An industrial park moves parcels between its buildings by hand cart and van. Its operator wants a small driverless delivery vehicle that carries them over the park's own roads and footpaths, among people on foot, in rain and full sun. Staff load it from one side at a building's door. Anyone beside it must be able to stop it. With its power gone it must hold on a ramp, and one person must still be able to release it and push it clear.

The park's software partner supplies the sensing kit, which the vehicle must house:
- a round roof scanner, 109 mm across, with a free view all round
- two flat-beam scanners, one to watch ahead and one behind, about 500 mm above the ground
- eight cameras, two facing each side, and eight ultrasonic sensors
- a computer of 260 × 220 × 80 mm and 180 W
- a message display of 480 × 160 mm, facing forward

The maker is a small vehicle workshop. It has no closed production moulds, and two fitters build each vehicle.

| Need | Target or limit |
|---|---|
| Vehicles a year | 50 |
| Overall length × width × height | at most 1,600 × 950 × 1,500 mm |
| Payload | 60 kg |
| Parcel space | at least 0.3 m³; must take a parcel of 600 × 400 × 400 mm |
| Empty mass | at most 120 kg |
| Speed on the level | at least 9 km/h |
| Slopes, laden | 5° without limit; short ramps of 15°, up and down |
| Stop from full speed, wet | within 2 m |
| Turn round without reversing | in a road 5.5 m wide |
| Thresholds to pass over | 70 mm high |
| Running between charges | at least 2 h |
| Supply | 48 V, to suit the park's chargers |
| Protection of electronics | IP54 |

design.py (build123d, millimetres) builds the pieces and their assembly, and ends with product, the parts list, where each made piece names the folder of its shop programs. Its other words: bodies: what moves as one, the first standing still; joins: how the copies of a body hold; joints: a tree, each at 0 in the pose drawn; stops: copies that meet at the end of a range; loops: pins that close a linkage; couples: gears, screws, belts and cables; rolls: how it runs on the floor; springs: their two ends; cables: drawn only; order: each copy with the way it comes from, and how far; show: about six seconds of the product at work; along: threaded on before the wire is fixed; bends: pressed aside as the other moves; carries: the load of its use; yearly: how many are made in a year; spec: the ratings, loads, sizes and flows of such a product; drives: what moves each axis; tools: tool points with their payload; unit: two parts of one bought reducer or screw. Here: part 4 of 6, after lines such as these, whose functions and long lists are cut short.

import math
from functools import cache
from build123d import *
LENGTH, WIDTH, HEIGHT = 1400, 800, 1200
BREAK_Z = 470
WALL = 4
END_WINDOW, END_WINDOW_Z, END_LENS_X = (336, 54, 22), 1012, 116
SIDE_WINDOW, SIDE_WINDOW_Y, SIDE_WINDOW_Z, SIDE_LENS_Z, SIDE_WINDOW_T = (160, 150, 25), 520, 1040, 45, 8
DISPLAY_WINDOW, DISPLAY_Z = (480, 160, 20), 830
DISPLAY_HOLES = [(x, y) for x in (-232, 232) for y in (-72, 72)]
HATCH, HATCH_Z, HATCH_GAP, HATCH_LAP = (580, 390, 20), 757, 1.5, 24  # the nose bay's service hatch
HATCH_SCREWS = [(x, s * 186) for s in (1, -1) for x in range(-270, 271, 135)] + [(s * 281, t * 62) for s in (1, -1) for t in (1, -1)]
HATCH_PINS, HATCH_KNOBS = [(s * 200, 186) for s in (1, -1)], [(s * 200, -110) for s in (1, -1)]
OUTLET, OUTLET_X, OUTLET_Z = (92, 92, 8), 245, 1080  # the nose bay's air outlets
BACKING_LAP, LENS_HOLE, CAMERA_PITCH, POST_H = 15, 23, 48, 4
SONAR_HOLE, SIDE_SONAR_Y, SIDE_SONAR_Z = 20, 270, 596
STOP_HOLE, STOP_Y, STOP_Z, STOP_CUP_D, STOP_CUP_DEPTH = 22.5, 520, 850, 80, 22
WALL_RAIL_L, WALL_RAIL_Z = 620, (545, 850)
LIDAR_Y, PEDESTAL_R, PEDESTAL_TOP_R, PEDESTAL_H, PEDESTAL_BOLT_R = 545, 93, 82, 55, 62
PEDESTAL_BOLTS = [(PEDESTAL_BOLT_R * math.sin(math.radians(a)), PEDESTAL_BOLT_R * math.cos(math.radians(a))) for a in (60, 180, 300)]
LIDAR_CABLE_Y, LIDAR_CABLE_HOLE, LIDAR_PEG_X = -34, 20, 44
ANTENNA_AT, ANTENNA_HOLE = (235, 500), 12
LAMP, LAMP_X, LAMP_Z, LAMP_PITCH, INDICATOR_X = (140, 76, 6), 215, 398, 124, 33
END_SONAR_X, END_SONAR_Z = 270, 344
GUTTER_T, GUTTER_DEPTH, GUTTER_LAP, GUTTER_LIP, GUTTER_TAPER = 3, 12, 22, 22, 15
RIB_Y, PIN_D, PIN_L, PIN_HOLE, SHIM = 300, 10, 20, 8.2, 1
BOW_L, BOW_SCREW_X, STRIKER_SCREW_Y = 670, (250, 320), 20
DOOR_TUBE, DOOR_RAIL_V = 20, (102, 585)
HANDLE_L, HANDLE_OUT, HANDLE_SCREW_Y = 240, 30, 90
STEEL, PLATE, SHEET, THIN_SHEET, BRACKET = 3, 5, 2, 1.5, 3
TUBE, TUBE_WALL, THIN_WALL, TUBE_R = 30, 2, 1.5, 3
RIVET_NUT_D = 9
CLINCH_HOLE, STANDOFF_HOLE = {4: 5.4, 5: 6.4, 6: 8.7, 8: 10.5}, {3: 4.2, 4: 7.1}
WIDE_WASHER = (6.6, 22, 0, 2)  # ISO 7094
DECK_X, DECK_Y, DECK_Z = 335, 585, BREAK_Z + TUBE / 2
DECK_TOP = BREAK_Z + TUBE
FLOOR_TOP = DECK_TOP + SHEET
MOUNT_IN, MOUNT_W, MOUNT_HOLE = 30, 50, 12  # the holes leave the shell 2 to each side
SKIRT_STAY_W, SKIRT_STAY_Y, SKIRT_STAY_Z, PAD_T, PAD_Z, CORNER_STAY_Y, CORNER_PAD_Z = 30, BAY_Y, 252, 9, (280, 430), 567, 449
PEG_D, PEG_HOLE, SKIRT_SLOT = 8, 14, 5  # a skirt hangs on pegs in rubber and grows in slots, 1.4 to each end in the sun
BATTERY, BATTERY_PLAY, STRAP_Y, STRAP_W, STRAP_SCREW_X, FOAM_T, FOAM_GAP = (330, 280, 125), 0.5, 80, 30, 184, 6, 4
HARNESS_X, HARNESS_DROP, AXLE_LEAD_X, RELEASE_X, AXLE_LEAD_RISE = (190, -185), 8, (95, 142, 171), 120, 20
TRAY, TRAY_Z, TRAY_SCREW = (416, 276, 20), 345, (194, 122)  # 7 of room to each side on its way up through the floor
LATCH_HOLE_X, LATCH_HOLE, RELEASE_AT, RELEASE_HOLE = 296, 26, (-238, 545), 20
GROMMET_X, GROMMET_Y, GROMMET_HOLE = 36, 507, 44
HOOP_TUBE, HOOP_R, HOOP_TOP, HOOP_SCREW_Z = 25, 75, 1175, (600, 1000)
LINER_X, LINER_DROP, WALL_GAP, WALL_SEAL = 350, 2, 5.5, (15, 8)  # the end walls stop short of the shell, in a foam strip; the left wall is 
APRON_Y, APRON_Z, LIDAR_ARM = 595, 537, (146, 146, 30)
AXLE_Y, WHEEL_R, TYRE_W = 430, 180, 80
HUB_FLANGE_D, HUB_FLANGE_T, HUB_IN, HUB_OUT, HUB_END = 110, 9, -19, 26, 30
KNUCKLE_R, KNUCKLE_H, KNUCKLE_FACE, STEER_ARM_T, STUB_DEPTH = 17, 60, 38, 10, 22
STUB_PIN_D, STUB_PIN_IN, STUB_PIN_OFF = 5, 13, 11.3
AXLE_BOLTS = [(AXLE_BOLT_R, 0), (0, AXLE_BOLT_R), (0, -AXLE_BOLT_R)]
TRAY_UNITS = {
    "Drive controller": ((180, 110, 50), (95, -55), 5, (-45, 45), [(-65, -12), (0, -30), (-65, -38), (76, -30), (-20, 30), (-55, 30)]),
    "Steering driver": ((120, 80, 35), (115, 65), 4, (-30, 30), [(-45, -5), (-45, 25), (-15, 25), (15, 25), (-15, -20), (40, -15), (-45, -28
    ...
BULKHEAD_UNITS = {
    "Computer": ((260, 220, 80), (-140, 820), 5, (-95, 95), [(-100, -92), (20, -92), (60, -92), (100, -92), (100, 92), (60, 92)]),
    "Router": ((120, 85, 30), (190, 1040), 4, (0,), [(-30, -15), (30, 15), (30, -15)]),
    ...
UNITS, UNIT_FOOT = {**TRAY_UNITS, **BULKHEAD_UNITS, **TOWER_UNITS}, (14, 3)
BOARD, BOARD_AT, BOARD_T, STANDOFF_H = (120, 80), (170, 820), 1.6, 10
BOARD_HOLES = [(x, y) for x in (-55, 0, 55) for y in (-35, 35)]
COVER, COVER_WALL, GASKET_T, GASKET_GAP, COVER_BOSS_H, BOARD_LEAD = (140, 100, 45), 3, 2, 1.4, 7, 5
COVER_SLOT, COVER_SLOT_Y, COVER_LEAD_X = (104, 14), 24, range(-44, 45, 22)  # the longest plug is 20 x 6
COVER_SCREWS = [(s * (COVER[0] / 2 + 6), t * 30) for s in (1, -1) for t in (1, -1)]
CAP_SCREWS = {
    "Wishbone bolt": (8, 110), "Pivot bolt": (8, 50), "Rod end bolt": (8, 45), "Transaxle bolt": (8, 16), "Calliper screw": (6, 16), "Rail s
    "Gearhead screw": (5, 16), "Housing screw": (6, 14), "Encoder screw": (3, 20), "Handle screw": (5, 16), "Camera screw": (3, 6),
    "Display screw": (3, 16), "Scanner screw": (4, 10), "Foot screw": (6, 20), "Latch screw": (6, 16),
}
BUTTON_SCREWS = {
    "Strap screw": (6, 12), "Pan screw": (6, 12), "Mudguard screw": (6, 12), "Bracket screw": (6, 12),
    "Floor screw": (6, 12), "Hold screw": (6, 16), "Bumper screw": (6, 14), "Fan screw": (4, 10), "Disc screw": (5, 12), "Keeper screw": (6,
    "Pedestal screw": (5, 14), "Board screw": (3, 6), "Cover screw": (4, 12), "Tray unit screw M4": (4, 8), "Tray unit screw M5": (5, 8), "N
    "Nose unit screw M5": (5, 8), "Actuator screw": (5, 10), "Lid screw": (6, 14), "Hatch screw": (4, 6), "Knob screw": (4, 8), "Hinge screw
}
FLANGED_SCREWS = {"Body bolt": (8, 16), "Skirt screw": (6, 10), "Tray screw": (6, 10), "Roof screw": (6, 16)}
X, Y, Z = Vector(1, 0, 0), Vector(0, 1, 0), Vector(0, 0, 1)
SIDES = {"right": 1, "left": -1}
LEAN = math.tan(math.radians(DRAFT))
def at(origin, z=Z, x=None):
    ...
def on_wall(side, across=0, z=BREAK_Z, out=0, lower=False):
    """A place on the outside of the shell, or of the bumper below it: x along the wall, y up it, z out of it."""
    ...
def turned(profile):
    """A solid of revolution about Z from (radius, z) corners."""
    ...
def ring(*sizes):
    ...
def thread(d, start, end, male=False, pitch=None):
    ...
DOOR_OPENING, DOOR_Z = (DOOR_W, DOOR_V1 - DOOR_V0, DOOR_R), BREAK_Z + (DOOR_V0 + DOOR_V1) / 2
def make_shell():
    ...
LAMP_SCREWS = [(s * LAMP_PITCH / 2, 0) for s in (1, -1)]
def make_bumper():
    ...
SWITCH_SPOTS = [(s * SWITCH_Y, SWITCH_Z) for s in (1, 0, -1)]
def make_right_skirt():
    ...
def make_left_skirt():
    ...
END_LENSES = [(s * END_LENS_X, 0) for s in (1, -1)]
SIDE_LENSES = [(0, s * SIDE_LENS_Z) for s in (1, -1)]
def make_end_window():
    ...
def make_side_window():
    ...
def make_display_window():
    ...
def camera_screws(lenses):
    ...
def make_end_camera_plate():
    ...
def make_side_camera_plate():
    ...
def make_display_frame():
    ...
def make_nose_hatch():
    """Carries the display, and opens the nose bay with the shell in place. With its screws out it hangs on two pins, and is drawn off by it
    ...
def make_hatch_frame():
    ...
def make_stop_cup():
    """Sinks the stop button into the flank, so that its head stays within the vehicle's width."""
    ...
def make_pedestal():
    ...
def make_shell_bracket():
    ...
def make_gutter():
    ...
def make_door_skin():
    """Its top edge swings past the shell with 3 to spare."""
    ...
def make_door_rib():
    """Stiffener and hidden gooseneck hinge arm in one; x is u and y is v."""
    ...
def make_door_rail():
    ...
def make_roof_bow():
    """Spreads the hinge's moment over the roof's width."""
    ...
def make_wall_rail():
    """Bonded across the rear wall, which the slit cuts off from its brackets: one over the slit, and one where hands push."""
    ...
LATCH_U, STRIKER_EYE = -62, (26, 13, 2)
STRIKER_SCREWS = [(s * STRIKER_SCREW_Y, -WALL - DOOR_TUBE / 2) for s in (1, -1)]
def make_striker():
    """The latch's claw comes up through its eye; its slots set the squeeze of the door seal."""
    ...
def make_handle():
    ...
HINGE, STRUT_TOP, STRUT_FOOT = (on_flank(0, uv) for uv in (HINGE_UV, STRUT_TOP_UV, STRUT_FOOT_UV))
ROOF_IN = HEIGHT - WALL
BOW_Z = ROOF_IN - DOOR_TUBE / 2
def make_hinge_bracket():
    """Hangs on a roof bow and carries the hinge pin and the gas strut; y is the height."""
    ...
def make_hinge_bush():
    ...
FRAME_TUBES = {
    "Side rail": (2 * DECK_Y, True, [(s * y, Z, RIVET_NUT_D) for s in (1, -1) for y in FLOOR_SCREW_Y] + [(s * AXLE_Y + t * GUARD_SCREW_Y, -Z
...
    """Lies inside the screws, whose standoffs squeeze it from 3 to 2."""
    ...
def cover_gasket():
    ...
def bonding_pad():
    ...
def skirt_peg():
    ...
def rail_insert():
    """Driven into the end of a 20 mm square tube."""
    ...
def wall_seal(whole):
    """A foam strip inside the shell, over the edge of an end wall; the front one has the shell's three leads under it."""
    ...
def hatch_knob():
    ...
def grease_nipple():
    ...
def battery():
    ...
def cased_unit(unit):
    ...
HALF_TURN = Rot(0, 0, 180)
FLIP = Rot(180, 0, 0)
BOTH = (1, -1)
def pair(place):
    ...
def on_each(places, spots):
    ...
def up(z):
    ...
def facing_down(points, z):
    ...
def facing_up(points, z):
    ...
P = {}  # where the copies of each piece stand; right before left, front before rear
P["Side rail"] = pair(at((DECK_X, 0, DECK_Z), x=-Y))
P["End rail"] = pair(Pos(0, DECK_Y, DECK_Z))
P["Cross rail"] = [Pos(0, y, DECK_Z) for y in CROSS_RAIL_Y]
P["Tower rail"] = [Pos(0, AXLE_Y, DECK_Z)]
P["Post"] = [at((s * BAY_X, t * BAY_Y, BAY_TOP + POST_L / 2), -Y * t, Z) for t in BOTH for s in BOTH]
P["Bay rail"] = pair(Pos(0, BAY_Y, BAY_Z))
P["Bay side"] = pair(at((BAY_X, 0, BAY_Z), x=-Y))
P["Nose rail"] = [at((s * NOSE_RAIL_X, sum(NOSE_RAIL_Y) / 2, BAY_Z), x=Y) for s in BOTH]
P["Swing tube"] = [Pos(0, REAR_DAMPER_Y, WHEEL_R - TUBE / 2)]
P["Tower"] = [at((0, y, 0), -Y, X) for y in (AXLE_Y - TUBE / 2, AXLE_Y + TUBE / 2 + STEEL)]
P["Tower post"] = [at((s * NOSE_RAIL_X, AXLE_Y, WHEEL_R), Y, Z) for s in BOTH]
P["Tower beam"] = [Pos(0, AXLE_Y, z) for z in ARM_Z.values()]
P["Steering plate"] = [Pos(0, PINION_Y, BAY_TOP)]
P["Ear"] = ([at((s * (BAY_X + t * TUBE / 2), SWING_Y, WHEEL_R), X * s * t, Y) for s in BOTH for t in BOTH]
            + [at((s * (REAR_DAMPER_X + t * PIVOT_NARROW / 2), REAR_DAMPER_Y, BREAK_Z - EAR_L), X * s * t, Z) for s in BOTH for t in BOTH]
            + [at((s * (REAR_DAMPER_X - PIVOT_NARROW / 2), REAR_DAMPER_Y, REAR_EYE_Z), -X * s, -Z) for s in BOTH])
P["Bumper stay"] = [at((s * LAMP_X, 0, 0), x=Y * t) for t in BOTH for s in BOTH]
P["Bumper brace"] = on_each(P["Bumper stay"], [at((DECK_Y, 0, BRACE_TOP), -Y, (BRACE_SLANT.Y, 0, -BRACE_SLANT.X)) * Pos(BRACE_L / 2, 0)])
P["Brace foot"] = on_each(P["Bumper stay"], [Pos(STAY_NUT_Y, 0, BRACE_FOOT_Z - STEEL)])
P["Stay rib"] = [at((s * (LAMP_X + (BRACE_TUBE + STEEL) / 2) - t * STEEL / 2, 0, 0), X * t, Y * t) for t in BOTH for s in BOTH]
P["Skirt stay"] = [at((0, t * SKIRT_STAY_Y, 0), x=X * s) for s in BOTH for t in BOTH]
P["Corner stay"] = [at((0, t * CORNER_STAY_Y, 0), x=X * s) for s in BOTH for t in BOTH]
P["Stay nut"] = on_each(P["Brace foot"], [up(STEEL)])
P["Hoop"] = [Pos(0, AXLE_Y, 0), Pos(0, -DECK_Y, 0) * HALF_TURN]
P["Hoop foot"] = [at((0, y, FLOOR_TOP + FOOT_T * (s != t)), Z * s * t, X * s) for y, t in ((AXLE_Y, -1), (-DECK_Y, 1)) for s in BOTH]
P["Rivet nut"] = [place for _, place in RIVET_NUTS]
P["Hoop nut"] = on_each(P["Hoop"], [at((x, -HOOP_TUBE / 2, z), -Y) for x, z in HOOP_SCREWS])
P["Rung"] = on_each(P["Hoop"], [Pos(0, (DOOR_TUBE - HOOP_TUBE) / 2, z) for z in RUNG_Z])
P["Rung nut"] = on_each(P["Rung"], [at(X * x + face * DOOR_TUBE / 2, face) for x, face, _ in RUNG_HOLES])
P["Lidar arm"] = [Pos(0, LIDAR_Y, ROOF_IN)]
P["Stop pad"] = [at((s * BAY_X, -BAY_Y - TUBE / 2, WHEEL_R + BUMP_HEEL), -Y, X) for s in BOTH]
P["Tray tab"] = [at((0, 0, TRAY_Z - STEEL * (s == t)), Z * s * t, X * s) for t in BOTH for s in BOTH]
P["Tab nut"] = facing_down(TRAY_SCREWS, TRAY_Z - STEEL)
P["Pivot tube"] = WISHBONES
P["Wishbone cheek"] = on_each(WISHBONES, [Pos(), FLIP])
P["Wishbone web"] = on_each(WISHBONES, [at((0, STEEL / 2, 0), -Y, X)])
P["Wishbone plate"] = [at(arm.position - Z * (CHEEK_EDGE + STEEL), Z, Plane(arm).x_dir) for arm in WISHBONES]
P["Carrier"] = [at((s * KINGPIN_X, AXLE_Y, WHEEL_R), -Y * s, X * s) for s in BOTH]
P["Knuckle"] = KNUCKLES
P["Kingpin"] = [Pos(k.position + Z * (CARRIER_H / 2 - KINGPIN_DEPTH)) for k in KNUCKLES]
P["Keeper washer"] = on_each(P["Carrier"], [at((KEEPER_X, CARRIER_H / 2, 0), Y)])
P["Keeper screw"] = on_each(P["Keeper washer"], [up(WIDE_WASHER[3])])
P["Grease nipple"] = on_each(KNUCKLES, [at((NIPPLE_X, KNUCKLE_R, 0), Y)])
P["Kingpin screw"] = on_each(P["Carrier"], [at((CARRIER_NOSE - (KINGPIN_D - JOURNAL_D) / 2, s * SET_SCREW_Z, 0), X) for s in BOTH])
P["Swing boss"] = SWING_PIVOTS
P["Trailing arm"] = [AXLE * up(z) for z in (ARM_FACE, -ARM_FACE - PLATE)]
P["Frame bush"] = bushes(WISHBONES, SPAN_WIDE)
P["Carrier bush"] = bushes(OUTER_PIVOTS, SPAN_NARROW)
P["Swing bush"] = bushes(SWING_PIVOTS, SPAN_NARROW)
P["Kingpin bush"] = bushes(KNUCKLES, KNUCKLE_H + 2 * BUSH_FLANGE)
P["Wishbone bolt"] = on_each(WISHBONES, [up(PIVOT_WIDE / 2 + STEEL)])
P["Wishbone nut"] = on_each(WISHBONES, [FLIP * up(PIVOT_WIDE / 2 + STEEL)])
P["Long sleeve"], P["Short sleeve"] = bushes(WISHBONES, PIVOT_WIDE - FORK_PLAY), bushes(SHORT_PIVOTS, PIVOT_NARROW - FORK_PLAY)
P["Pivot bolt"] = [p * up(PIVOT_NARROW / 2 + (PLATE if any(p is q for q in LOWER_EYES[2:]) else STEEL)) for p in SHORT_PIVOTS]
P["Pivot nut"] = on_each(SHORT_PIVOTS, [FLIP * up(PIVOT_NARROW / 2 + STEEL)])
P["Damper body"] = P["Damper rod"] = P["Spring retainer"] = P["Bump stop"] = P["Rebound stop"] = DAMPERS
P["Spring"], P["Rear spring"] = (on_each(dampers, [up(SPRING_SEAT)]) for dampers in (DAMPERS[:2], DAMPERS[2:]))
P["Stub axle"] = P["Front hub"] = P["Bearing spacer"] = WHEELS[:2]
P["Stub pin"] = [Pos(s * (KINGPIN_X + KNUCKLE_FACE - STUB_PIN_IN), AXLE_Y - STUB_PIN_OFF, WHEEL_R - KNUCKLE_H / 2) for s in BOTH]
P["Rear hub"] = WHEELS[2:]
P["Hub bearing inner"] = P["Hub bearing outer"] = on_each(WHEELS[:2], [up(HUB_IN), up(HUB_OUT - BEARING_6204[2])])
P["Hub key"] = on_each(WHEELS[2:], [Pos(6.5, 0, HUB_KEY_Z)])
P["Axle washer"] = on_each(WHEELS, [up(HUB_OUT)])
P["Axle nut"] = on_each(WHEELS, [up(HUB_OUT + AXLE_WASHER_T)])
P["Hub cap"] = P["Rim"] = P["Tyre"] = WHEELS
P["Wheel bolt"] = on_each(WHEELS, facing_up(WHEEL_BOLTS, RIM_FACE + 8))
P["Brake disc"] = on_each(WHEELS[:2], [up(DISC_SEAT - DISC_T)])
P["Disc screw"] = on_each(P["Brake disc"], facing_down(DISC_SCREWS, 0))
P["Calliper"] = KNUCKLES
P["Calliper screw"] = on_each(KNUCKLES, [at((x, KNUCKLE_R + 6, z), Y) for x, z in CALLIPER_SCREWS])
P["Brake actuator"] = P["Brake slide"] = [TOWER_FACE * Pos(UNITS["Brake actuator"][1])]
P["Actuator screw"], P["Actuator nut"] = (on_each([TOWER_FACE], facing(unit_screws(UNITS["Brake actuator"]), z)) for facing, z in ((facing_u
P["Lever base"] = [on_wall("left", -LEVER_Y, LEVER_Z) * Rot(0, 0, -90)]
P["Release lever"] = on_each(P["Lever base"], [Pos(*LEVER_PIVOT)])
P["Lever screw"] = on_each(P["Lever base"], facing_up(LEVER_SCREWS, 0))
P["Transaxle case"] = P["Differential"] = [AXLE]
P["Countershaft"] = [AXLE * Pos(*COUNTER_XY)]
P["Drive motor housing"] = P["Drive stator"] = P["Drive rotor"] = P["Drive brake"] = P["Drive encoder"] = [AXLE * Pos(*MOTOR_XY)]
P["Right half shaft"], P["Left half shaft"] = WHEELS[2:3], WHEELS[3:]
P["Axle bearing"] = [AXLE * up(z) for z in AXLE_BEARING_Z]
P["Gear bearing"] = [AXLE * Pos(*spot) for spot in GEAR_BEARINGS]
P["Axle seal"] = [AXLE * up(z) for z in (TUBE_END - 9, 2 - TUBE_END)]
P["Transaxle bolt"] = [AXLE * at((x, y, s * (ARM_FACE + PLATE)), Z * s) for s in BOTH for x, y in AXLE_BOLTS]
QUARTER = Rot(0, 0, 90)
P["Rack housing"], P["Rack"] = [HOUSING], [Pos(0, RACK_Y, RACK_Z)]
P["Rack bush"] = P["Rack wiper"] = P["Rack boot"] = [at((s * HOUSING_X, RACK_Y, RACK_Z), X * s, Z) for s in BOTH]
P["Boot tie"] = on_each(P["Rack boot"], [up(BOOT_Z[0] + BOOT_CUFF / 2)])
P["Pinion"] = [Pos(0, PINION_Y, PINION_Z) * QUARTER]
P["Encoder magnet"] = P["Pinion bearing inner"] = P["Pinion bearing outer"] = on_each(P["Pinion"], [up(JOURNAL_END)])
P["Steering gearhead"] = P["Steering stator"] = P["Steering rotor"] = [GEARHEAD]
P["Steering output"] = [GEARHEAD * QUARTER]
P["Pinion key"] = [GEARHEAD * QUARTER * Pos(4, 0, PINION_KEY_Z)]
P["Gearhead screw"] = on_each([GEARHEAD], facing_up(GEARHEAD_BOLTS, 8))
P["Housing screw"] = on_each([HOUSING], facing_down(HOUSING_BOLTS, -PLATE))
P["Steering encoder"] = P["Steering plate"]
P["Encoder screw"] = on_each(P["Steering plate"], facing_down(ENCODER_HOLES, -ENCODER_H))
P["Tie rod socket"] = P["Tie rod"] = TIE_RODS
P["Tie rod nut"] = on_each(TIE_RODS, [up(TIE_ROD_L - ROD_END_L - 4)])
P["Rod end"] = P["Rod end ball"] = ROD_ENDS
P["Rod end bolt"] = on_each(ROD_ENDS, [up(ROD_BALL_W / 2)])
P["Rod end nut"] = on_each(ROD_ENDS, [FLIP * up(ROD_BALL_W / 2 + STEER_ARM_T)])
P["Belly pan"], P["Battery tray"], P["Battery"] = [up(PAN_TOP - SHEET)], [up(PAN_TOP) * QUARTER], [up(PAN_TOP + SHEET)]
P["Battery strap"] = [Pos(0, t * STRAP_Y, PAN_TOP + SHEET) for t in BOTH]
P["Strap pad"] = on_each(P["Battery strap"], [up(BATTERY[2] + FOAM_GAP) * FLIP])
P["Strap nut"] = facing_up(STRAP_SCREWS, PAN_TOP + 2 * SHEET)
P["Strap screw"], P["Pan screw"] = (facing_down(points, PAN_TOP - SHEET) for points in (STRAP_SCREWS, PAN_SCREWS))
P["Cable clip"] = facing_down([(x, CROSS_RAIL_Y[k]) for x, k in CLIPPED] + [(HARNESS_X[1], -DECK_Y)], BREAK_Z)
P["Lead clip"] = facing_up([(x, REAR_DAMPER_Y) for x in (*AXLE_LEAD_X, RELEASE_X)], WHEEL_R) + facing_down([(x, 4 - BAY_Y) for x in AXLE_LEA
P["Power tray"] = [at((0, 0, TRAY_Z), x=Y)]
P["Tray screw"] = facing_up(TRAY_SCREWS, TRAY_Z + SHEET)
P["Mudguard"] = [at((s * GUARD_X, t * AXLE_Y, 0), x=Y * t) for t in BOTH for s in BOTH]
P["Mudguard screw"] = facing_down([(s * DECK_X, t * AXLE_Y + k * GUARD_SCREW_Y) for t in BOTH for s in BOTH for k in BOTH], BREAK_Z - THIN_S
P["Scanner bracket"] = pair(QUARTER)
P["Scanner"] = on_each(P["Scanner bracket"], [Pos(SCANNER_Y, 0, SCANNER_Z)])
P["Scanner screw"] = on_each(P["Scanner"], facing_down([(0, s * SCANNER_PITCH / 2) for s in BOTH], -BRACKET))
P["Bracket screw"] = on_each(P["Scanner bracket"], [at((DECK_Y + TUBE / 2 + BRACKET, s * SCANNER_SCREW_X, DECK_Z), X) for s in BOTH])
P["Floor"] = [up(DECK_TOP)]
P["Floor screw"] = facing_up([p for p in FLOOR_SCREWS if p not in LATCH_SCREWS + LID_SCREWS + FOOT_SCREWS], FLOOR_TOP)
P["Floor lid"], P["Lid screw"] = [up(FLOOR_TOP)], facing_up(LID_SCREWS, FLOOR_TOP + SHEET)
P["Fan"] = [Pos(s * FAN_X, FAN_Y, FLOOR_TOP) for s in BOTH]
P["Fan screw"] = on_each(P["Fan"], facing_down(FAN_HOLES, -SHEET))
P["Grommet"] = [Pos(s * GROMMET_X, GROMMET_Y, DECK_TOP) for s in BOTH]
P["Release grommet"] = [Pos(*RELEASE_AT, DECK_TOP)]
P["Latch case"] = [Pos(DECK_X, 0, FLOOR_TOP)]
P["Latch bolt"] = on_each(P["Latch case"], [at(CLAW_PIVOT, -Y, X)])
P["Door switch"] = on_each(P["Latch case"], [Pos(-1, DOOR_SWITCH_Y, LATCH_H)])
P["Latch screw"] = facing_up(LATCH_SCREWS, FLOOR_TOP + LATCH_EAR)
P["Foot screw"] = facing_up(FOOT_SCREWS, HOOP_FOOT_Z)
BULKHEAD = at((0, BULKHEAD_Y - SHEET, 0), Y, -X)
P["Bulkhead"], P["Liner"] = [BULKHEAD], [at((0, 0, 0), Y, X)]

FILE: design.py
P["Hold washer"] = ([at((x, LINER_FRONT_Y - SHEET * (x == -DECK_X), z), -Y) for x, z in HOOP_SCREWS + RUNG_SCREWS]
                    + [at((x, LINER_REAR_Y + SHEET, z), Y) for x, z in LEG_SCREWS + RUNG_SCREWS])
P["Hold screw"] = on_each(P["Hold washer"], [up(WIDE_WASHER[3])])
P["Cargo rail"] = [at((x, (LINER_FRONT_Y + LINER_REAR_Y) / 2, z), x=Y) for x, z in RAIL_SCREWS[:2]]
P["Rail insert"] = on_each(P["Cargo rail"], [at(X * s * CARGO_RAIL_L / 2, X * s, Z) for s in BOTH])
P["Rail screw"] = [at((x, y - t * (HOOP_TUBE / 2 - TUBE_WALL), z), Y * t) for x, z in RAIL_SCREWS[:2] for y, t in ((AXLE_Y, 1), (-DECK_Y, -1))]
for base, units, label in ((up(TRAY_Z), TRAY_UNITS, "Tray unit"), (BULKHEAD, BULKHEAD_UNITS, "Nose unit")):
    for name, unit in units.items():
        P[name] = [base * Pos(*unit[1], SHEET)]
    for size in (4, 5):
        points = [p for unit in units.values() if unit[2] == size for p in unit_screws(unit)]
        P[f"{label} screw M{size}"], P[f"{label} nut M{size}"] = on_each([base], facing_up(points, SHEET + UNIT_FOOT[1])), on_each([base], facing_down(points, 0))
P["Controller board"] = [BULKHEAD * Pos(*BOARD_AT, STANDOFF_H)]
P["Standoff"] = on_each(P["Controller board"], facing_up(BOARD_HOLES, -STANDOFF_H))
P["Board screw"] = on_each(P["Controller board"], facing_up(BOARD_HOLES, BOARD_T))
P["Board cover"] = P["Cover gasket"] = [BULKHEAD * Pos(*BOARD_AT, SHEET)]
P["Cover grommet"] = on_each(P["Board cover"], facing_up([(0, s * COVER_SLOT_Y) for s in BOTH], COVER[2] - SHEET))
P["Cover screw"], P["Cover nut"] = on_each(P["Board cover"], facing_up(COVER_SCREWS, COVER_BOSS_H)), on_each(P["Board cover"], facing_down(COVER_SCREWS, -SHEET))

# Shell
P["Shell"] = [Pos()]
P["Shell bracket"] = ([at((s * (WIDTH / 2 - WALL), t * SKIRT_STAY_Y, BREAK_Z), x=X * s) for s in BOTH for t in BOTH]
                      + [at((s * LAMP_X, t * (LENGTH / 2 - WALL), BREAK_Z), x=Y * t) for t in BOTH for s in BOTH])
P["Bracket nut"] = on_each(P["Shell bracket"], [Pos(-MOUNT_IN, 0, BRACKET)])
P["Body bolt"] = on_each(P["Shell bracket"], [Pos(-MOUNT_IN, 0, -STEEL) * FLIP])
P["Roof bracket"] = [Pos(x, LINER_REAR_Y + SHEET, 0) * QUARTER for x, _ in ROOF_SCREWS]
P["Roof screw"] = on_each(P["Roof bracket"], [at((BRACKET, 0, HOOP_TOP), X)])
P["Bulkhead seal"], P["Liner seal"] = ([at((0, y, 0), -Y, X)] for y in (BULKHEAD_Y + (WALL_SEAL[0] - SHEET) / 2, LINER_REAR_Y + SHEET))
FLOOR_SEAL = (168, 10, 5)
P["Floor seal"] = [on_wall(side, s * (APRON_Y - SHEET - FLOOR_SEAL[0] / 2), DECK_TOP + SHEET / 2, -WALL) * FLIP for side, s in SIDES.items()]
P["Sill"], P["Nose apron"] = [up(FLOOR_TOP)], [QUARTER]
P["Wall rail"] = [on_wall("rear", 0, z, -WALL - DOOR_TUBE / 2) for z in WALL_RAIL_Z]
P["Outlet filter"] = [on_wall("front", s * OUTLET_X, OUTLET_Z) for s in BOTH]
P["End window"] = [on_wall(side, 0, END_WINDOW_Z, -WALL) for side in ("front", "rear")]
P["Side window"] = [on_wall(side, s * SIDE_WINDOW_Y, SIDE_WINDOW_Z, -WALL) for side, s in SIDES.items()]
P["Nose hatch"], P["Hatch gasket"], P["Hatch frame"] = ([on_wall("front", 0, HATCH_Z, out)] for out in (-SHEET, -WALL, -WALL - SHEET))
P["Hatch standoff"], P["Hatch screw"] = on_each(P["Hatch frame"], facing_up(HATCH_SCREWS, 0)), on_each(P["Nose hatch"], facing_up(HATCH_SCREWS, SHEET))
P["Hatch pin"] = on_each(P["Hatch frame"], facing_up(HATCH_PINS, 0))
P["Hatch knob"], P["Knob screw"] = on_each(P["Nose hatch"], facing_up(HATCH_KNOBS, SHEET)), on_each(P["Nose hatch"], facing_down(HATCH_KNOBS, 0))
P["Display window"] = [on_wall("front", 0, DISPLAY_Z, -SHEET)]
P["End camera plate"], P["Side camera plate"], P["Display frame"] = (on_each(P[name], [up(-SHEET)]) for name in ("End window", "Side window", "Display window"))
P["Camera"] = on_each(P["End camera plate"], facing_up(END_LENSES, SHEET - POST_H)) + on_each(P["Side camera plate"], facing_up(SIDE_LENSES, SHEET - POST_H))
P["Camera standoff"], P["Camera screw"] = (on_each(P["Camera"], facing_down(camera_screws([(0, 0)]), z)) for z in (POST_H, -CAMERA_FLANGE))
P["Lens seal"] = on_each(P["Camera"], [up((POST_H - SHEET) / 2)])
P["Display"] = on_each(P["Display frame"], [up(SHEET - POST_H)])
P["Display standoff"], P["Display screw"] = (on_each(P["Display"], facing_down(DISPLAY_HOLES, z)) for z in (POST_H, -DISPLAY_T))
P["Roof grommet"] = [Pos(0, LIDAR_Y + LIDAR_CABLE_Y, ROOF_IN)]
P["Pedestal"] = [Pos(0, LIDAR_Y, HEIGHT)]
P["Pedestal insert"] = on_each(P["Pedestal"], facing_down(PEDESTAL_BOLTS, 0))
P["Pedestal screw"] = on_each(P["Pedestal"], facing_down(PEDESTAL_BOLTS, -WALL - BRACKET))
P["Lidar base"] = P["Lidar hood"] = P["Lidar cap"] = P["Lidar rotor"] = on_each(P["Pedestal"], [up(PEDESTAL_H)])
P["Lidar screw"] = on_each(P["Lidar base"], [up(-5) * FLIP])
P["Antenna"] = [Pos(*ANTENNA_AT, HEIGHT)]
P["Antenna nut"] = on_each(P["Antenna"], [up(-WALL) * FLIP])
P["Stop cup"], P["Stop button"] = ([on_wall(side, s * STOP_Y, STOP_Z, out) for side, s in SIDES.items()] for out in (0, -STOP_CUP_DEPTH))
P["Bumper"] = [HALF_TURN, Pos()]
LAMPS = [on_wall(side, s * LAMP_X, LAMP_Z, lower=True) * Rot(0, 0, 90 - 90 * s) for side in ("front", "rear") for s in BOTH]
P["Head lamp"], P["Tail lamp"] = LAMPS[:2], LAMPS[2:]
P["Head indicator"], P["Tail indicator"] = (on_each(lamps, [Pos(INDICATOR_X, 0, 0)]) for lamps in (LAMPS[:2], LAMPS[2:]))
P["Lamp nut"] = on_each(LAMPS, facing_down(LAMP_SCREWS, -WALL - STEEL))
P["Lamp screw"] = on_each(LAMPS, facing_up(LAMP_SCREWS, LAMP_T - LAMP_SINK))
P["Bumper washer"] = on_each(P["Stay nut"], [up(-STEEL - WALL) * FLIP])
P["Bumper screw"] = on_each(P["Bumper washer"], [up(WIDE_WASHER[3])])
P["Sonar"] = ([at((s * END_SONAR_X, t * (LENGTH / 2 - LEAN * (BREAK_Z - END_SONAR_Z - 12)), END_SONAR_Z), Y * t) for t in BOTH for s in BOTH]
              + [on_wall("right", t * SIDE_SONAR_Y, SIDE_SONAR_Z) for t in BOTH]
              + [at((LEAN * (SIDE_SONAR_Z - 12 - BREAK_Z) - WIDTH / 2, t * SIDE_SONAR_Y, SIDE_SONAR_Z), -X) for t in BOTH])
P["Right skirt"], P["Left skirt"] = ([place] for place in pair(at((WIDTH / 2, 0, 0), X, Y)))
SKIRTS = P["Right skirt"] + P["Left skirt"]
P["Skirt peg"] = on_each(SKIRTS, facing_down([(s * SKIRT_STAY_Y, z) for s in BOTH for z in PAD_Z], -WALL))
P["Peg grommet"] = on_each(P["Skirt peg"], [up(PAD_T)])
P["Bonding pad"] = on_each(SKIRTS, facing_down([(s * CORNER_STAY_Y, CORNER_PAD_Z) for s in BOTH], -WALL))
P["Skirt screw"] = on_each(P["Bonding pad"], [up(PAD_T + STEEL)])
P["Main switch"], P["Charge port"], P["Key lock"] = (on_each(P["Left skirt"], [Pos(*spot)]) for spot in SWITCH_SPOTS)
P["Panel nut"] = on_each(P["Stop button"] + P["Main switch"] + P["Charge port"] + P["Key lock"], [up(-WALL) * FLIP])

# Door
FLANK = on_wall("right")
DOOR = on_wall("right", 0, DOOR_Z, -WALL)
BRACKET_Y = RIB_Y + PLATE + PIN_L + SHIM
P["Door skin"], P["Gutter"], P["Door seal"] = [DOOR], [DOOR * FLIP], [DOOR * up(-GUTTER_DEPTH)]
P["Door rib"] = [FLANK * at((y, 0, 0), -X, Z) for y in (RIB_Y + PLATE, -RIB_Y)]
P["Door rail"] = [FLANK * Pos(0, v, -WALL - DOOR_TUBE / 2) for v in DOOR_RAIL_V]
P["Striker"] = [FLANK * at((0, DOOR_RAIL_V[0] - DOOR_TUBE / 2, 0), -Y, X)]

P["Striker nut"], P["Striker screw"] = (on_each(P["Striker"], facing_up(STRIKER_SCREWS, z)) for z in (0, STEEL))
P["Door magnet"] = on_each(P["Striker"], [Pos(DOOR_SWITCH_Y, LATCH_U, STEEL)])
P["Handle"] = [FLANK * Pos(0, DOOR_RAIL_V[0], 0)]
P["Handle screw"] = on_each(P["Handle"], facing_down([(s * HANDLE_SCREW_Y, 0) for s in BOTH], -WALL - TUBE_WALL))
P["Roof bow"] = [at((0, s * (BRACKET_Y + PLATE + DOOR_TUBE / 2), BOW_Z), Z * s, X) for s in BOTH]
P["Bow nut"] = on_each(P["Roof bow"], [at((x, -DOOR_TUBE / 2, 0), -Y) for x in BOW_SCREW_X])
P["Hinge bracket"] = [at((0, y, 0), -Y, X) for y in (BRACKET_Y + PLATE, -BRACKET_Y)]
P["Hinge screw"] = on_each(P["Bow nut"], [up(PLATE)])
P["Door shim"] = [at(p + Y * s * BRACKET_Y, -Y * s) for p in (HINGE, STRUT_TOP) for s in BOTH] + [at(STRUT_FOOT + Y * s * (RIB_Y + PLATE), Y * s) for s in BOTH]
P["Hinge bush"] = [at(HINGE + Y * s * RIB_Y, Y * s) for s in BOTH]
P["Hinge pin"] = [at(HINGE + Y * s * (RIB_Y - 0.25), -Y * s) for s in BOTH]
P["Strut pin"] = [at(STRUT_TOP + Y * s * (RIB_Y + PLATE - 0.25), -Y * s) for s in BOTH] + [at(STRUT_FOOT + Y * s * (BRACKET_Y + 0.25), Y * s) for s in BOTH]
P["Door nut"] = [at(p + Y * s * (BRACKET_Y + PLATE), Y * s) for p in (HINGE, STRUT_TOP) for s in BOTH] + [at(STRUT_FOOT + Y * s * RIB_Y, -Y * s) for s in BOTH]
P["Strut tube"] = P["Strut rod"] = [at(STRUT_TOP + Y * s * (BRACKET_Y - (PIN_L + SHIM) / 2), STRUT_FOOT - STRUT_TOP, Y) for s in BOTH]


def stand(name, piece):
    return [Compound.cast(piece.wrapped.Moved(place.wrapped)) for place in P[name]]


if __name__ == "__main__":
    assembly = Compound(children=[
        *stand("Shell", make_shell()),  # Shell
        *stand("Bumper", make_bumper()),  # Bumper
        *stand("Right skirt", make_right_skirt()),  # Right skirt
        *stand("Left skirt", make_left_skirt()),  # Left skirt
        *stand("End window", make_end_window()),  # End window
        *stand("Side window", make_side_window()),  # Side window
        *stand("Display window", make_display_window()),  # Display window
        *stand("End camera plate", make_end_camera_plate()),  # End camera plate
        *stand("Side camera plate", make_side_camera_plate()),  # Side camera plate
        *stand("Display frame", make_display_frame()),  # Display frame
        *stand("Nose hatch", make_nose_hatch()),  # Nose hatch
        *stand("Hatch frame", make_hatch_frame()),  # Hatch frame
        *stand("Stop cup", make_stop_cup()),  # Stop cup
        *stand("Pedestal", make_pedestal()),  # Pedestal
        *stand("Shell bracket", make_shell_bracket()),  # Shell bracket
        *stand("Roof bracket", make_roof_bracket()),  # Roof bracket
        *stand("Wall rail", make_wall_rail()),  # Wall rail
        *stand("Sill", make_sill()),  # Sill
        *stand("Nose apron", make_nose_apron()),  # Nose apron
        *stand("Gutter", make_gutter()),  # Gutter
        *stand("Door skin", make_door_skin()),  # Door skin
        *stand("Door rib", make_door_rib()),  # Door rib
        *stand("Door rail", make_door_rail()),  # Door rail
        *stand("Striker", make_striker()),  # Striker
        *stand("Handle", make_handle()),  # Handle
        *stand("Roof bow", make_roof_bow()),  # Roof bow
        *stand("Hinge bracket", make_hinge_bracket()),  # Hinge bracket
        *stand("Hinge bush", make_hinge_bush()),  # Hinge bush
        *stand("Side rail", make_side_rail()),  # Side rail
        *stand("End rail", make_end_rail()),  # End rail
        *stand("Cross rail", make_cross_rail()),  # Cross rail
        *stand("Tower rail", make_tower_rail()),  # Tower rail
        *stand("Post", make_post()),  # Post
        *stand("Bay rail", make_bay_rail()),  # Bay rail
        *stand("Bay side", make_bay_side()),  # Bay side
        *stand("Nose rail", make_nose_rail()),  # Nose rail
        *stand("Tower", make_tower()),  # Tower
        *stand("Tower post", make_tower_post()),  # Tower post
        *stand("Tower beam", make_tower_beam()),  # Tower beam
        *stand("Ear", make_ear()),  # Ear
        *stand("Stop pad", make_stop_pad()),  # Stop pad
        *stand("Tray tab", make_tray_tab()),  # Tray tab
        *stand("Pivot tube", make_pivot_tube()),  # Pivot tube
        *stand("Steering plate", make_steering_plate()),  # Steering plate
        *stand("Bumper stay", make_bumper_stay()),  # Bumper stay
        *stand("Bumper brace", make_bumper_brace()),  # Bumper brace
        *stand("Brace foot", make_brace_foot()),  # Brace foot
        *stand("Stay rib", make_stay_rib()),  # Stay rib
        *stand("Skirt stay", make_skirt_stay()),  # Skirt stay
        *stand("Corner stay", make_corner_stay()),  # Corner stay
        *stand("Floor", make_floor()),  # Floor
        *stand("Floor lid", make_floor_lid()),  # Floor lid
        *stand("Belly pan", make_belly_pan()),  # Belly pan
        *stand("Battery tray", make_battery_tray()),  # Battery tray
        *stand("Battery strap", make_battery_strap()),  # Battery strap
        *stand("Power tray", make_power_tray()),  # Power tray
        *stand("Mudguard", make_mudguard()),  # Mudguard
        *stand("Scanner bracket", make_scanner_bracket()),  # Scanner bracket
        *stand("Hoop", make_hoop()),  # Hoop
        *stand("Hoop foot", make_hoop_foot()),  # Hoop foot
        *stand("Rung", make_rung()),  # Rung
        *stand("Lidar arm", make_lidar_arm()),  # Lidar arm
        *stand("Cargo rail", make_cargo_rail()),  # Cargo rail
        *stand("Bulkhead", make_bulkhead()),  # Bulkhead
        *stand("Liner", make_liner()),  # Liner
        *stand("Controller board", make_controller_board()),  # Controller board
        *stand("Board cover", make_board_cover()),  # Board cover
        *stand("Wishbone cheek", make_wishbone_cheek()),  # Wishbone cheek
        *stand("Wishbone web", make_wishbone_web()),  # Wishbone web
        *stand("Wishbone plate", make_wishbone_plate()),  # Wishbone plate
        *stand("Long sleeve", make_long_sleeve()),  # Long sleeve
        *stand("Short sleeve", make_short_sleeve()),  # Short sleeve
        *stand("Carrier", make_carrier()),  # Carrier
        *stand("Kingpin", make_kingpin()),  # Kingpin
        *stand("Knuckle", make_knuckle()),  # Knuckle
        *stand("Stub axle", make_stub_axle()),  # Stub axle
        *stand("Front hub", make_front_hub()),  # Front hub
        *stand("Brake disc", make_brake_disc()),  # Brake disc
        *stand("Bearing spacer", make_bearing_spacer()),  # Bearing spacer
        *stand("Rear hub", make_rear_hub()),  # Rear hub
        *stand("Trailing arm", make_trailing_arm()),  # Trailing arm
        *stand("Swing tube", make_swing_tube()),  # Swing tube
        *stand("Swing boss", make_swing_boss()),  # Swing boss
        *stand("Spring", make_spring()),  # Spring
        *stand("Rear spring", make_rear_spring()),  # Rear spring
        *stand("Rack", make_rack()),  # Rack
        *stand("Pinion", make_pinion()),  # Pinion
        *stand("Rack housing", make_rack_housing()),  # Rack housing
        *stand("Rack bush", make_rack_bush()),  # Rack bush
        *stand("Tyre", tyre()),  # Tyre
        *stand("Rim", rim()),  # Rim
        *stand("Hub cap", hub_cap()),  # Hub cap
        *stand("Transaxle case", transaxle_case()),  # Transaxle case
        *stand("Differential", differential()),  # Differential
        *stand("Countershaft", countershaft()),  # Countershaft
        *stand("Right half shaft", half_shaft(1)),  # Right half shaft
        *stand("Left half shaft", half_shaft(-1)),  # Left half shaft
        *stand("Drive motor housing", drive_motor_housing()),  # Drive motor housing
        *stand("Drive stator", turned([(31, 10), (35, 10), (35, -4, 4), (47, -4, 4), (47, 10), (51, 10), (51, 90), (47, 90), (47, 104, 4), (35, 104, 4), (35, 90), (31, 90)])),  # Drive stator
        *stand("Drive rotor", drive_rotor()),  # Drive rotor
        *stand("Drive brake", drive_brake()),  # Drive brake
        *stand("Drive encoder", drive_encoder()),  # Drive encoder
        *stand("Axle bearing", ring(20, 42, 0, 12, 0.5)),  # Axle bearing
        *stand("Gear bearing", ring(15, 28, 0, 7, 0.3)),  # Gear bearing
        *stand("Axle seal", turned([(15, 0), (21, 0), (21, 7), (15, 7), (12.3, 4.5), (12.3, 2.5)])),  # Axle seal
        *stand("Calliper", calliper()),  # Calliper
        *stand("Brake actuator", brake_actuator()),  # Brake actuator
        *stand("Brake slide", brake_slide()),  # Brake slide
        *stand("Lever base", lever_base()),  # Lever base
        *stand("Release lever", release_lever()),  # Release lever
        *stand("Damper body", damper_body()),  # Damper body
        *stand("Damper rod", damper_rod()),  # Damper rod
        *stand("Rebound stop", rebound_stop()),  # Rebound stop
        *stand("Spring retainer", spring_retainer()),  # Spring retainer
        *stand("Steering gearhead", steering_gearhead()),  # Steering gearhead
        *stand("Steering output", steering_output()),  # Steering output
        *stand("Steering stator", steering_stator()),  # Steering stator
        *stand("Steering rotor", steering_rotor()),  # Steering rotor
        *stand("Steering encoder", steering_encoder()),  # Steering encoder
        *stand("Encoder magnet", encoder_magnet()),  # Encoder magnet
        *stand("Tie rod socket", tie_rod_socket()),  # Tie rod socket
        *stand("Tie rod", tie_rod()),  # Tie rod
        *stand("Rod end", rod_end()),  # Rod end
        *stand("Rod end ball", rod_end_ball()),  # Rod end ball
        *stand("Rack wiper", rack_wiper()),  # Rack wiper
        *stand("Rack boot", rack_boot()),  # Rack boot
        *stand("Boot tie", ring(BOOT_NECK + 2 * BOOT_WALL - 0.4, BOOT_NECK + 2 * BOOT_WALL + 2, -2.4, 2.4)),  # Boot tie
        *stand("Bump stop", bump_stop()),  # Bump stop
        *stand("Strut tube", strut_tube()),  # Strut tube
        *stand("Strut rod", strut_rod()),  # Strut rod
        *stand("Door seal", door_seal()),  # Door seal
        *stand("Latch case", latch_case()),  # Latch case
        *stand("Latch bolt", latch_bolt()),  # Latch bolt
        *stand("Door switch", block(*DOOR_SWITCH[:2], 0, DOOR_SWITCH[2], 2)),  # Door switch
        *stand("Door magnet", rod(10, 0, 3)),  # Door magnet
        *stand("Key lock", key_lock()),  # Key lock
        *stand("Camera", camera()),  # Camera
        *stand("Display", display()),  # Display
        *stand("Sonar", sonar()),  # Sonar
        *stand("Tail lamp", lamp()),  # Tail lamp
        *stand("Head lamp", lamp()),  # Head lamp
        *stand("Tail indicator", indicator()),  # Tail indicator
        *stand("Head indicator", indicator()),  # Head indicator
        *stand("Lidar base", lidar_base()),  # Lidar base
        *stand("Lidar hood", lidar_hood()),  # Lidar hood
        *stand("Lidar cap", lidar_cap()),  # Lidar cap
        *stand("Lidar rotor", lidar_rotor()),  # Lidar rotor
        *stand("Antenna", antenna()),  # Antenna
        *stand("Scanner", scanner()),  # Scanner
        *stand("Stop button", stop_button()),  # Stop button
        *stand("Main switch", main_switch()),  # Main switch
        *stand("Charge port", charge_port()),  # Charge port
        *stand("Fan", fan()),  # Fan
        *stand("Outlet filter", outlet_filter()),  # Outlet filter
        *stand("Grommet", grommet(GROMMET_HOLE, GROMMET_HOLE - 6)),  # Grommet
        *stand("Release grommet", grommet(RELEASE_HOLE, RELEASE_HOLE - 6)),  # Release grommet
        *stand("Cover grommet", cover_strip()),  # Cover grommet
        *stand("Cover gasket", cover_gasket()),  # Cover gasket
        *stand("Roof grommet", grommet(LIDAR_CABLE_HOLE, 6, WALL)),  # Roof grommet
        *stand("Hatch gasket", hatch_gasket()),  # Hatch gasket
        *stand("Hatch knob", hatch_knob()),  # Hatch knob
        *stand("Bulkhead seal", wall_seal(True)),  # Bulkhead seal
        *stand("Liner seal", wall_seal(False)),  # Liner seal
        *stand("Floor seal", block(*FLOOR_SEAL[:2], 0, FLOOR_SEAL[2], 0.5)),  # Floor seal
        *stand("Lens seal", o_ring(*LENS_SEAL)),  # Lens seal
        *stand("Cable clip", cable_clip(10, HARNESS_DROP)),  # Cable clip
        *stand("Lead clip", cable_clip(13, AXLE_LEAD_RISE)),  # Lead clip
        *stand("Strap pad", block(BATTERY[0] - 30, STRAP_W, 0, FOAM_T, 2)),  # Strap pad
        *stand("Battery", battery()),  # Battery
        *stand("Drive controller", cased_unit(TRAY_UNITS["Drive controller"])),  # Drive controller
        *stand("Steering driver", cased_unit(TRAY_UNITS["Steering driver"])),  # Steering driver
        *stand("Fuse box", cased_unit(TRAY_UNITS["Fuse box"])),  # Fuse box
        *stand("Contactor", cased_unit(TRAY_UNITS["Contactor"])),  # Contactor
        *stand("Safety relay", cased_unit(TRAY_UNITS["Safety relay"])),  # Safety relay
        *stand("Precharge unit", cased_unit(TRAY_UNITS["Precharge unit"])),  # Precharge unit
        *stand("Computer", cased_unit(BULKHEAD_UNITS["Computer"])),  # Computer
        *stand("Router", cased_unit(BULKHEAD_UNITS["Router"])),  # Router
        *stand("Positioning unit", cased_unit(BULKHEAD_UNITS["Positioning unit"])),  # Positioning unit
        *stand("Converter 19 V", cased_unit(BULKHEAD_UNITS["Converter 19 V"])),  # Converter 19 V
        *stand("Converter 12 V", cased_unit(BULKHEAD_UNITS["Converter 12 V"])),  # Converter 12 V

        *stand("Converter 5 V", cased_unit(BULKHEAD_UNITS["Converter 5 V"])),  # Converter 5 V
        *stand("Sensor fuse box", cased_unit(BULKHEAD_UNITS["Sensor fuse box"])),  # Sensor fuse box
        *stand("Connector panel", cased_unit(BULKHEAD_UNITS["Connector panel"])),  # Connector panel
        *stand("Frame bush", flanged_bush()),  # Frame bush
        *stand("Carrier bush", flanged_bush()),  # Carrier bush
        *stand("Swing bush", flanged_bush()),  # Swing bush
        *stand("Kingpin bush", flanged_bush()),  # Kingpin bush
        *stand("Hub bearing inner", ring(20, 28.6, 0, 14, 0.6)),  # Hub bearing inner
        *stand("Hub bearing outer", ring(29.3, 47, 0, 14, 0.6)),  # Hub bearing outer
        *stand("Pinion bearing inner", ring(25, 28.8, 0, 7, 0.3)),  # Pinion bearing inner
        *stand("Pinion bearing outer", ring(29.3, 37, 0, 7, 0.3)),  # Pinion bearing outer
        *stand("Grease nipple", grease_nipple()),  # Grease nipple
        *stand("Stub pin", spring_pin(STUB_PIN_D, KNUCKLE_H)),  # Stub pin
        *stand("Hub key", key(6, 32)),  # Hub key
        *stand("Pinion key", key(5, 25)),  # Pinion key
        *stand("Axle washer", ring(17, 28, 0, AXLE_WASHER_T)),  # Axle washer
        *stand("Axle nut", lock_nut(16)),  # Axle nut
        *stand("Wheel bolt", hex_bolt(8, 20)),  # Wheel bolt
        *stand("Kingpin screw", set_screw()),  # Kingpin screw
        *stand("Wishbone nut", lock_nut(8)),  # Wishbone nut
        *stand("Pivot nut", lock_nut(8)),  # Pivot nut
        *stand("Rod end nut", lock_nut(8)),  # Rod end nut
        *stand("Door nut", plain_nut(8, 13, 6.8)),  # Door nut
        *stand("Door shim", ring(PIN_HOLE, 14, 0, SHIM)),  # Door shim
        *stand("Tie rod nut", plain_nut(8, 13, 4)),  # Tie rod nut
        *stand("Antenna nut", plain_nut(12, 17, 4)),  # Antenna nut
        *stand("Panel nut", plain_nut(22, 27, 5)),  # Panel nut
        *stand("Rivet nut", ring(6, RIVET_NUT_D, -11, 0)),  # Rivet nut
        *stand("Hoop nut", ring(6, RIVET_NUT_D, -11, 0)),  # Hoop nut
        *stand("Rung nut", ring(6, RIVET_NUT_D, -11, 0)),  # Rung nut
        *stand("Rail insert", rail_insert()),  # Rail insert
        *stand("Bow nut", ring(6, RIVET_NUT_D, -11, 0)),  # Bow nut
        *stand("Striker nut", ring(6, RIVET_NUT_D, -11, 0)),  # Striker nut
        *stand("Stay nut", clinch_nut(6, 11, 4)),  # Stay nut
        *stand("Strap nut", clinch_nut(6, 11, 4)),  # Strap nut
        *stand("Tab nut", clinch_nut(6, 11, 4)),  # Tab nut
        *stand("Actuator nut", clinch_nut(5, 8.7, 2)),  # Actuator nut
        *stand("Cover nut", clinch_nut(4, 7.9, 2)),  # Cover nut
        *stand("Lamp nut", clinch_nut(4, 7.9, 2)),  # Lamp nut
        *stand("Tray unit nut M4", clinch_nut(4, 7.9, 2)),  # Tray unit nut M4
        *stand("Tray unit nut M5", clinch_nut(5, 8.7, 2)),  # Tray unit nut M5
        *stand("Nose unit nut M4", clinch_nut(4, 7.9, 2)),  # Nose unit nut M4
        *stand("Nose unit nut M5", clinch_nut(5, 8.7, 2)),  # Nose unit nut M5
        *stand("Bracket nut", clinch_nut(8, 13, 5.5)),  # Bracket nut
        *stand("Standoff", ring(3, STANDOFF_HOLE[3], 0, STANDOFF_H)),  # Standoff
        *stand("Camera standoff", ring(3, STANDOFF_HOLE[3], 0, POST_H)),  # Camera standoff
        *stand("Display standoff", ring(3, STANDOFF_HOLE[3], 0, POST_H)),  # Display standoff
        *stand("Hatch standoff", ring(4, STANDOFF_HOLE[4], 0, POST_H)),  # Hatch standoff
        *stand("Hatch pin", turned([(0, 0), (2, 0), (2, 9), (1, 12), (0, 12)])),  # Hatch pin
        *stand("Pedestal insert", ring(5, 6, -8, 0)),  # Pedestal insert
        *stand("Hold washer", ring(*WIDE_WASHER)),  # Hold washer
        *stand("Bumper washer", ring(*WIDE_WASHER)),  # Bumper washer
        *stand("Keeper washer", ring(*WIDE_WASHER)),  # Keeper washer
        *stand("Bonding pad", bonding_pad()),  # Bonding pad
        *stand("Skirt peg", skirt_peg()),  # Skirt peg
        *stand("Peg grommet", grommet(PEG_HOLE, PEG_D, STEEL)),  # Peg grommet
        *stand("Hinge pin", shoulder_screw(PLATE + PIN_L)),  # Hinge pin
        *stand("Strut pin", shoulder_screw(PIN_L)),  # Strut pin
        *stand("Lidar screw", cap_screw(6.35, 12.7)),  # Lidar screw
        *stand("Body bolt", flanged_screw(*FLANGED_SCREWS["Body bolt"])),  # Body bolt
        *stand("Skirt screw", flanged_screw(*FLANGED_SCREWS["Skirt screw"])),  # Skirt screw
        *stand("Tray screw", flanged_screw(*FLANGED_SCREWS["Tray screw"])),  # Tray screw
        *stand("Roof screw", flanged_screw(*FLANGED_SCREWS["Roof screw"])),  # Roof screw
        *stand("Wishbone bolt", cap_screw(*CAP_SCREWS["Wishbone bolt"])),  # Wishbone bolt
        *stand("Pivot bolt", cap_screw(*CAP_SCREWS["Pivot bolt"])),  # Pivot bolt
        *stand("Rod end bolt", cap_screw(*CAP_SCREWS["Rod end bolt"])),  # Rod end bolt
        *stand("Transaxle bolt", cap_screw(*CAP_SCREWS["Transaxle bolt"])),  # Transaxle bolt
        *stand("Gearhead screw", cap_screw(*CAP_SCREWS["Gearhead screw"])),  # Gearhead screw
        *stand("Housing screw", cap_screw(*CAP_SCREWS["Housing screw"])),  # Housing screw
        *stand("Encoder screw", cap_screw(*CAP_SCREWS["Encoder screw"])),  # Encoder screw
        *stand("Handle screw", cap_screw(*CAP_SCREWS["Handle screw"])),  # Handle screw
        *stand("Camera screw", cap_screw(*CAP_SCREWS["Camera screw"])),  # Camera screw
        *stand("Display screw", cap_screw(*CAP_SCREWS["Display screw"])),  # Display screw
        *stand("Scanner screw", cap_screw(*CAP_SCREWS["Scanner screw"])),  # Scanner screw
        *stand("Foot screw", cap_screw(*CAP_SCREWS["Foot screw"])),  # Foot screw
        *stand("Latch screw", cap_screw(*CAP_SCREWS["Latch screw"])),  # Latch screw
        *stand("Calliper screw", cap_screw(*CAP_SCREWS["Calliper screw"])),  # Calliper screw
        *stand("Rail screw", cap_screw(*CAP_SCREWS["Rail screw"])),  # Rail screw
        *stand("Strap screw", button_screw(*BUTTON_SCREWS["Strap screw"])),  # Strap screw
        *stand("Pan screw", button_screw(*BUTTON_SCREWS["Pan screw"])),  # Pan screw
        *stand("Mudguard screw", button_screw(*BUTTON_SCREWS["Mudguard screw"])),  # Mudguard screw
        *stand("Bracket screw", button_screw(*BUTTON_SCREWS["Bracket screw"])),  # Bracket screw
        *stand("Floor screw", button_screw(*BUTTON_SCREWS["Floor screw"])),  # Floor screw
        *stand("Hold screw", button_screw(*BUTTON_SCREWS["Hold screw"])),  # Hold screw
        *stand("Bumper screw", button_screw(*BUTTON_SCREWS["Bumper screw"])),  # Bumper screw
        *stand("Fan screw", button_screw(*BUTTON_SCREWS["Fan screw"])),  # Fan screw
        *stand("Pedestal screw", button_screw(*BUTTON_SCREWS["Pedestal screw"])),  # Pedestal screw
        *stand("Board screw", button_screw(*BUTTON_SCREWS["Board screw"])),  # Board screw
        *stand("Cover screw", button_screw(*BUTTON_SCREWS["Cover screw"])),  # Cover screw
        *stand("Tray unit screw M4", button_screw(*BUTTON_SCREWS["Tray unit screw M4"])),  # Tray unit screw M4
        *stand("Tray unit screw M5", button_screw(*BUTTON_SCREWS["Tray unit screw M5"])),  # Tray unit screw M5
        *stand("Nose unit screw M4", button_screw(*BUTTON_SCREWS["Nose unit screw M4"])),  # Nose unit screw M4
        *stand("Nose unit screw M5", button_screw(*BUTTON_SCREWS["Nose unit screw M5"])),  # Nose unit screw M5
        *stand("Lid screw", button_screw(*BUTTON_SCREWS["Lid screw"])),  # Lid screw
        *stand("Hatch screw", button_screw(*BUTTON_SCREWS["Hatch screw"])),  # Hatch screw
        *stand("Hinge screw", button_screw(*BUTTON_SCREWS["Hinge screw"])),  # Hinge screw
        *stand("Striker screw", button_screw(*BUTTON_SCREWS["Striker screw"])),  # Striker screw
        *stand("Disc screw", button_screw(*BUTTON_SCREWS["Disc screw"])),  # Disc screw
        *stand("Keeper screw", button_screw(*BUTTON_SCREWS["Keeper screw"])),  # Keeper screw
        *stand("Lever screw", button_screw(*BUTTON_SCREWS["Lever screw"])),  # Lever screw
        *stand("Actuator screw", button_screw(*BUTTON_SCREWS["Actuator screw"])),  # Actuator screw
        *stand("Knob screw", button_screw(*BUTTON_SCREWS["Knob screw"])),  # Knob screw
        *stand("Lamp screw", button_screw(*BUTTON_SCREWS["Lamp screw"])),  # Lamp screw
    ])


# ---------------------------------------------------------------- the product

def every(name, *numbers):
    """The copies of a piece, or those with the given numbers."""
    return [f"{name}-{k}" for k in numbers or range(1, len(P[name]) + 1)]


def all_of(*names):
    return [copy for name in names for copy in every(name)]


def made(material, finish, *names, **more):
    return {name: {"folder": name.lower().replace(" ", "_"), "material": material, "finish": finish, **more} for name in names}


def bought(what, finish, grams, material="steel", **more):
    return {"bought": what, "finish": finish, "material": material, "grams": grams, **more}


def tapped(d, points, z0, z1):
    return [thread(d, (x, y, z0), (x, y, z1)) for x, y in points]


def cased(name, what, finish, grams):
    return {name: bought(what, finish, grams, "aluminium")}


TRANSAXLE = "transaxle with 20:1 gearbox and differential, 48 V 800 W brushless motor, 8 N m spring brake with hand release, and encoder"
GEAR_MOTOR = "servo gear motor 48 V 100 W with 50:1 planetary gearbox"
DAMPER = "damper for a coil-over spring, 200 mm between eyes, 31 mm stroke, with rubber rebound stop"
LIDAR = "16-line lidar with its scan motor, 12 V 9 W"
LATCH = "rotary claw latch with reversible gear motor 12 V 8 W, a switch at each end of the claw's travel, terminals for a door switch, and cable release"
ACTUATOR = "spring-applied cable brake actuator, spring 340 to 400 N, lifted and metered by a 48 V 60 W servo motor on a ball screw of 2 mm lead, 10 mm stroke, with CAN driver and hand release, sealed"
LEVER = "flush hold-to-release brake lever for two cables, with spring return, key lock and switch, sealed"
STRUT = "gas strut 70 N, 120 mm stroke"
BUSH = bought("flanged sintered bronze bush 12 x 16 x 12, ISO 4379", "bronze", 12, "bronze")
RIVET_NUT = bought("flush rivet nut M6, knurled", "zinc steel", 3, threads=[thread(6, (0, 0, 0), (0, 0, -11))])
SPINDLE_THREAD = [thread(16, (0, 0, STUB_END), (0, 0, HUB_OUT - 1), True)]
PANEL_THREAD = [thread(22, (0, 0, 0), (0, 0, -20), True, 1.5)]

PIECES = {
    **made("ABS", "white paint", "Shell", "Right skirt", "Left skirt", "Door skin"),
    **made("ABS", "#1d2426 paint", "Bumper"),
    **made("ABS", "white plastic", "Gutter"),
    **made("ABS", "light grey plastic", "Liner", "Sill"),
    **made("ABS", "black plastic", "Nose apron"),
    **made("acrylic", "#1f2628 plastic", "End window", "Side window", "Display window"),
    **made("PA12", "white paint", "Pedestal"),
    **made("PA12", "grey plastic", "Board cover"),
    **made("PA12", "yellow paint", "Stop cup"),
    **made("acetal (POM)", "black plastic", "Hinge bush"),
    **made("aluminium 6063-T6", "white paint", "Handle"),
    **made("aluminium 6063-T6", "aluminium", "Door rail", "Roof bow", "Hoop", "Rung", "Cargo rail", "Wall rail"),
    **made("aluminium 5052-H32", "aluminium", "End camera plate", "Side camera plate", "Display frame", "Hatch frame", "Shell bracket", "Door rib", "Hinge bracket", "Floor", "Floor lid", "Battery tray",
           "Battery strap", "Power tray", "Scanner bracket", "Hoop foot", "Bulkhead", "Lidar arm", "Roof bracket"),
    **made("aluminium 5052-H32", "white paint", "Nose hatch"),
    **made("aluminium 5052-H32", "black paint", "Mudguard", "Belly pan"),
    **made("aluminium 6061-T6", "aluminium", "Carrier", "Rack housing", "Front hub"),
    **made("mild steel S235", "black paint", "Tower", "Ear", "Pivot tube", "Steering plate", "Brace foot", "Skirt stay", "Corner stay", "Swing boss", "Tray tab"),
    **made("structural steel S355", "black paint", *FRAME_TUBES, "Wishbone cheek", "Wishbone web", "Wishbone plate", "Trailing arm", "Stop pad", "Bumper brace", "Bumper stay", "Stay rib"),
    **made("stainless steel 304", "stainless steel", "Striker"),
    **made("stainless steel 420", "stainless steel", "Brake disc", "Kingpin", "Long sleeve", "Short sleeve"),
    **made("stainless steel 303", "stainless steel", "Bearing spacer"),
    **made("steel C45", "zinc steel", "Knuckle", "Stub axle", "Rear hub"),
    **made("steel C45", "blackened steel", "Rack", "Pinion"),
    **made("phosphor bronze", "bronze", "Rack bush"),
    **made("spring steel", "red paint", "Spring"),
    **made("spring steel", "blue paint", "Rear spring"),
    **made("FR4", "green plastic", "Controller board"),
    "Tyre": bought("wheel with pneumatic tyre 3.00-8", "black rubber", 1600, "rubber"),
    "Rim": bought("wheel with pneumatic tyre 3.00-8", "aluminium", 1100, "aluminium"),
    "Hub cap": bought("hub dust cap 47 mm with a knurled rim", "chrome", 25),
    "Transaxle case": bought(TRANSAXLE, "dark grey paint", 2900, "aluminium", threads=[thread(8, (x, y, s * FLANGE_FACE), (x, y, s * (FLANGE_FACE - 12))) for s in BOTH for x, y in AXLE_BOLTS]),
    "Differential": bought(TRANSAXLE, "steel", 1200), "Countershaft": bought(TRANSAXLE, "steel", 550),
    "Right half shaft": bought(TRANSAXLE, "steel", 1100, threads=SPINDLE_THREAD), "Left half shaft": bought(TRANSAXLE, "steel", 800, threads=SPINDLE_THREAD),
    "Drive motor housing": bought(TRANSAXLE, "black paint", 650, "aluminium"), "Drive stator": bought(TRANSAXLE, "copper", 2200), "Drive rotor": bought(TRANSAXLE, "steel", 1400),
    "Drive brake": bought(TRANSAXLE, "zinc steel", 800), "Drive encoder": bought(TRANSAXLE, "black plastic", 70, "plastic"),
    "Axle bearing": bought(TRANSAXLE, "steel", 68), "Gear bearing": bought(TRANSAXLE, "steel", 16), "Axle seal": bought(TRANSAXLE, "black rubber", 8, "rubber NBR"),
    "Calliper": bought("cable disc brake calliper for a 160 mm disc, 50 N m", "black paint", 170, "aluminium"),
    "Brake actuator": bought(ACTUATOR, "aluminium", 880, "aluminium"), "Brake slide": bought(ACTUATOR, "steel", 70),
    "Lever base": bought(LEVER, "black plastic", 170, "plastic", threads=tapped(6, LEVER_SCREWS, -WALL, -WALL - LEVER_FLANGE)), "Release lever": bought(LEVER, "red paint", 60, "aluminium"),
    "Damper body": bought(DAMPER, "blackened steel", 190, "aluminium"), "Damper rod": bought(DAMPER, "chrome", 100), "Spring retainer": bought(DAMPER, "aluminium", 25, "aluminium"),
    "Rebound stop": bought(DAMPER, "black rubber", 2, "rubber NBR"),
    "Steering gearhead": bought(GEAR_MOTOR, "aluminium", 650), "Steering output": bought(GEAR_MOTOR, "steel", 450, threads=tapped(5, [(0, 0)], SHAFT_END + 0.5, SHAFT_END + 14)),
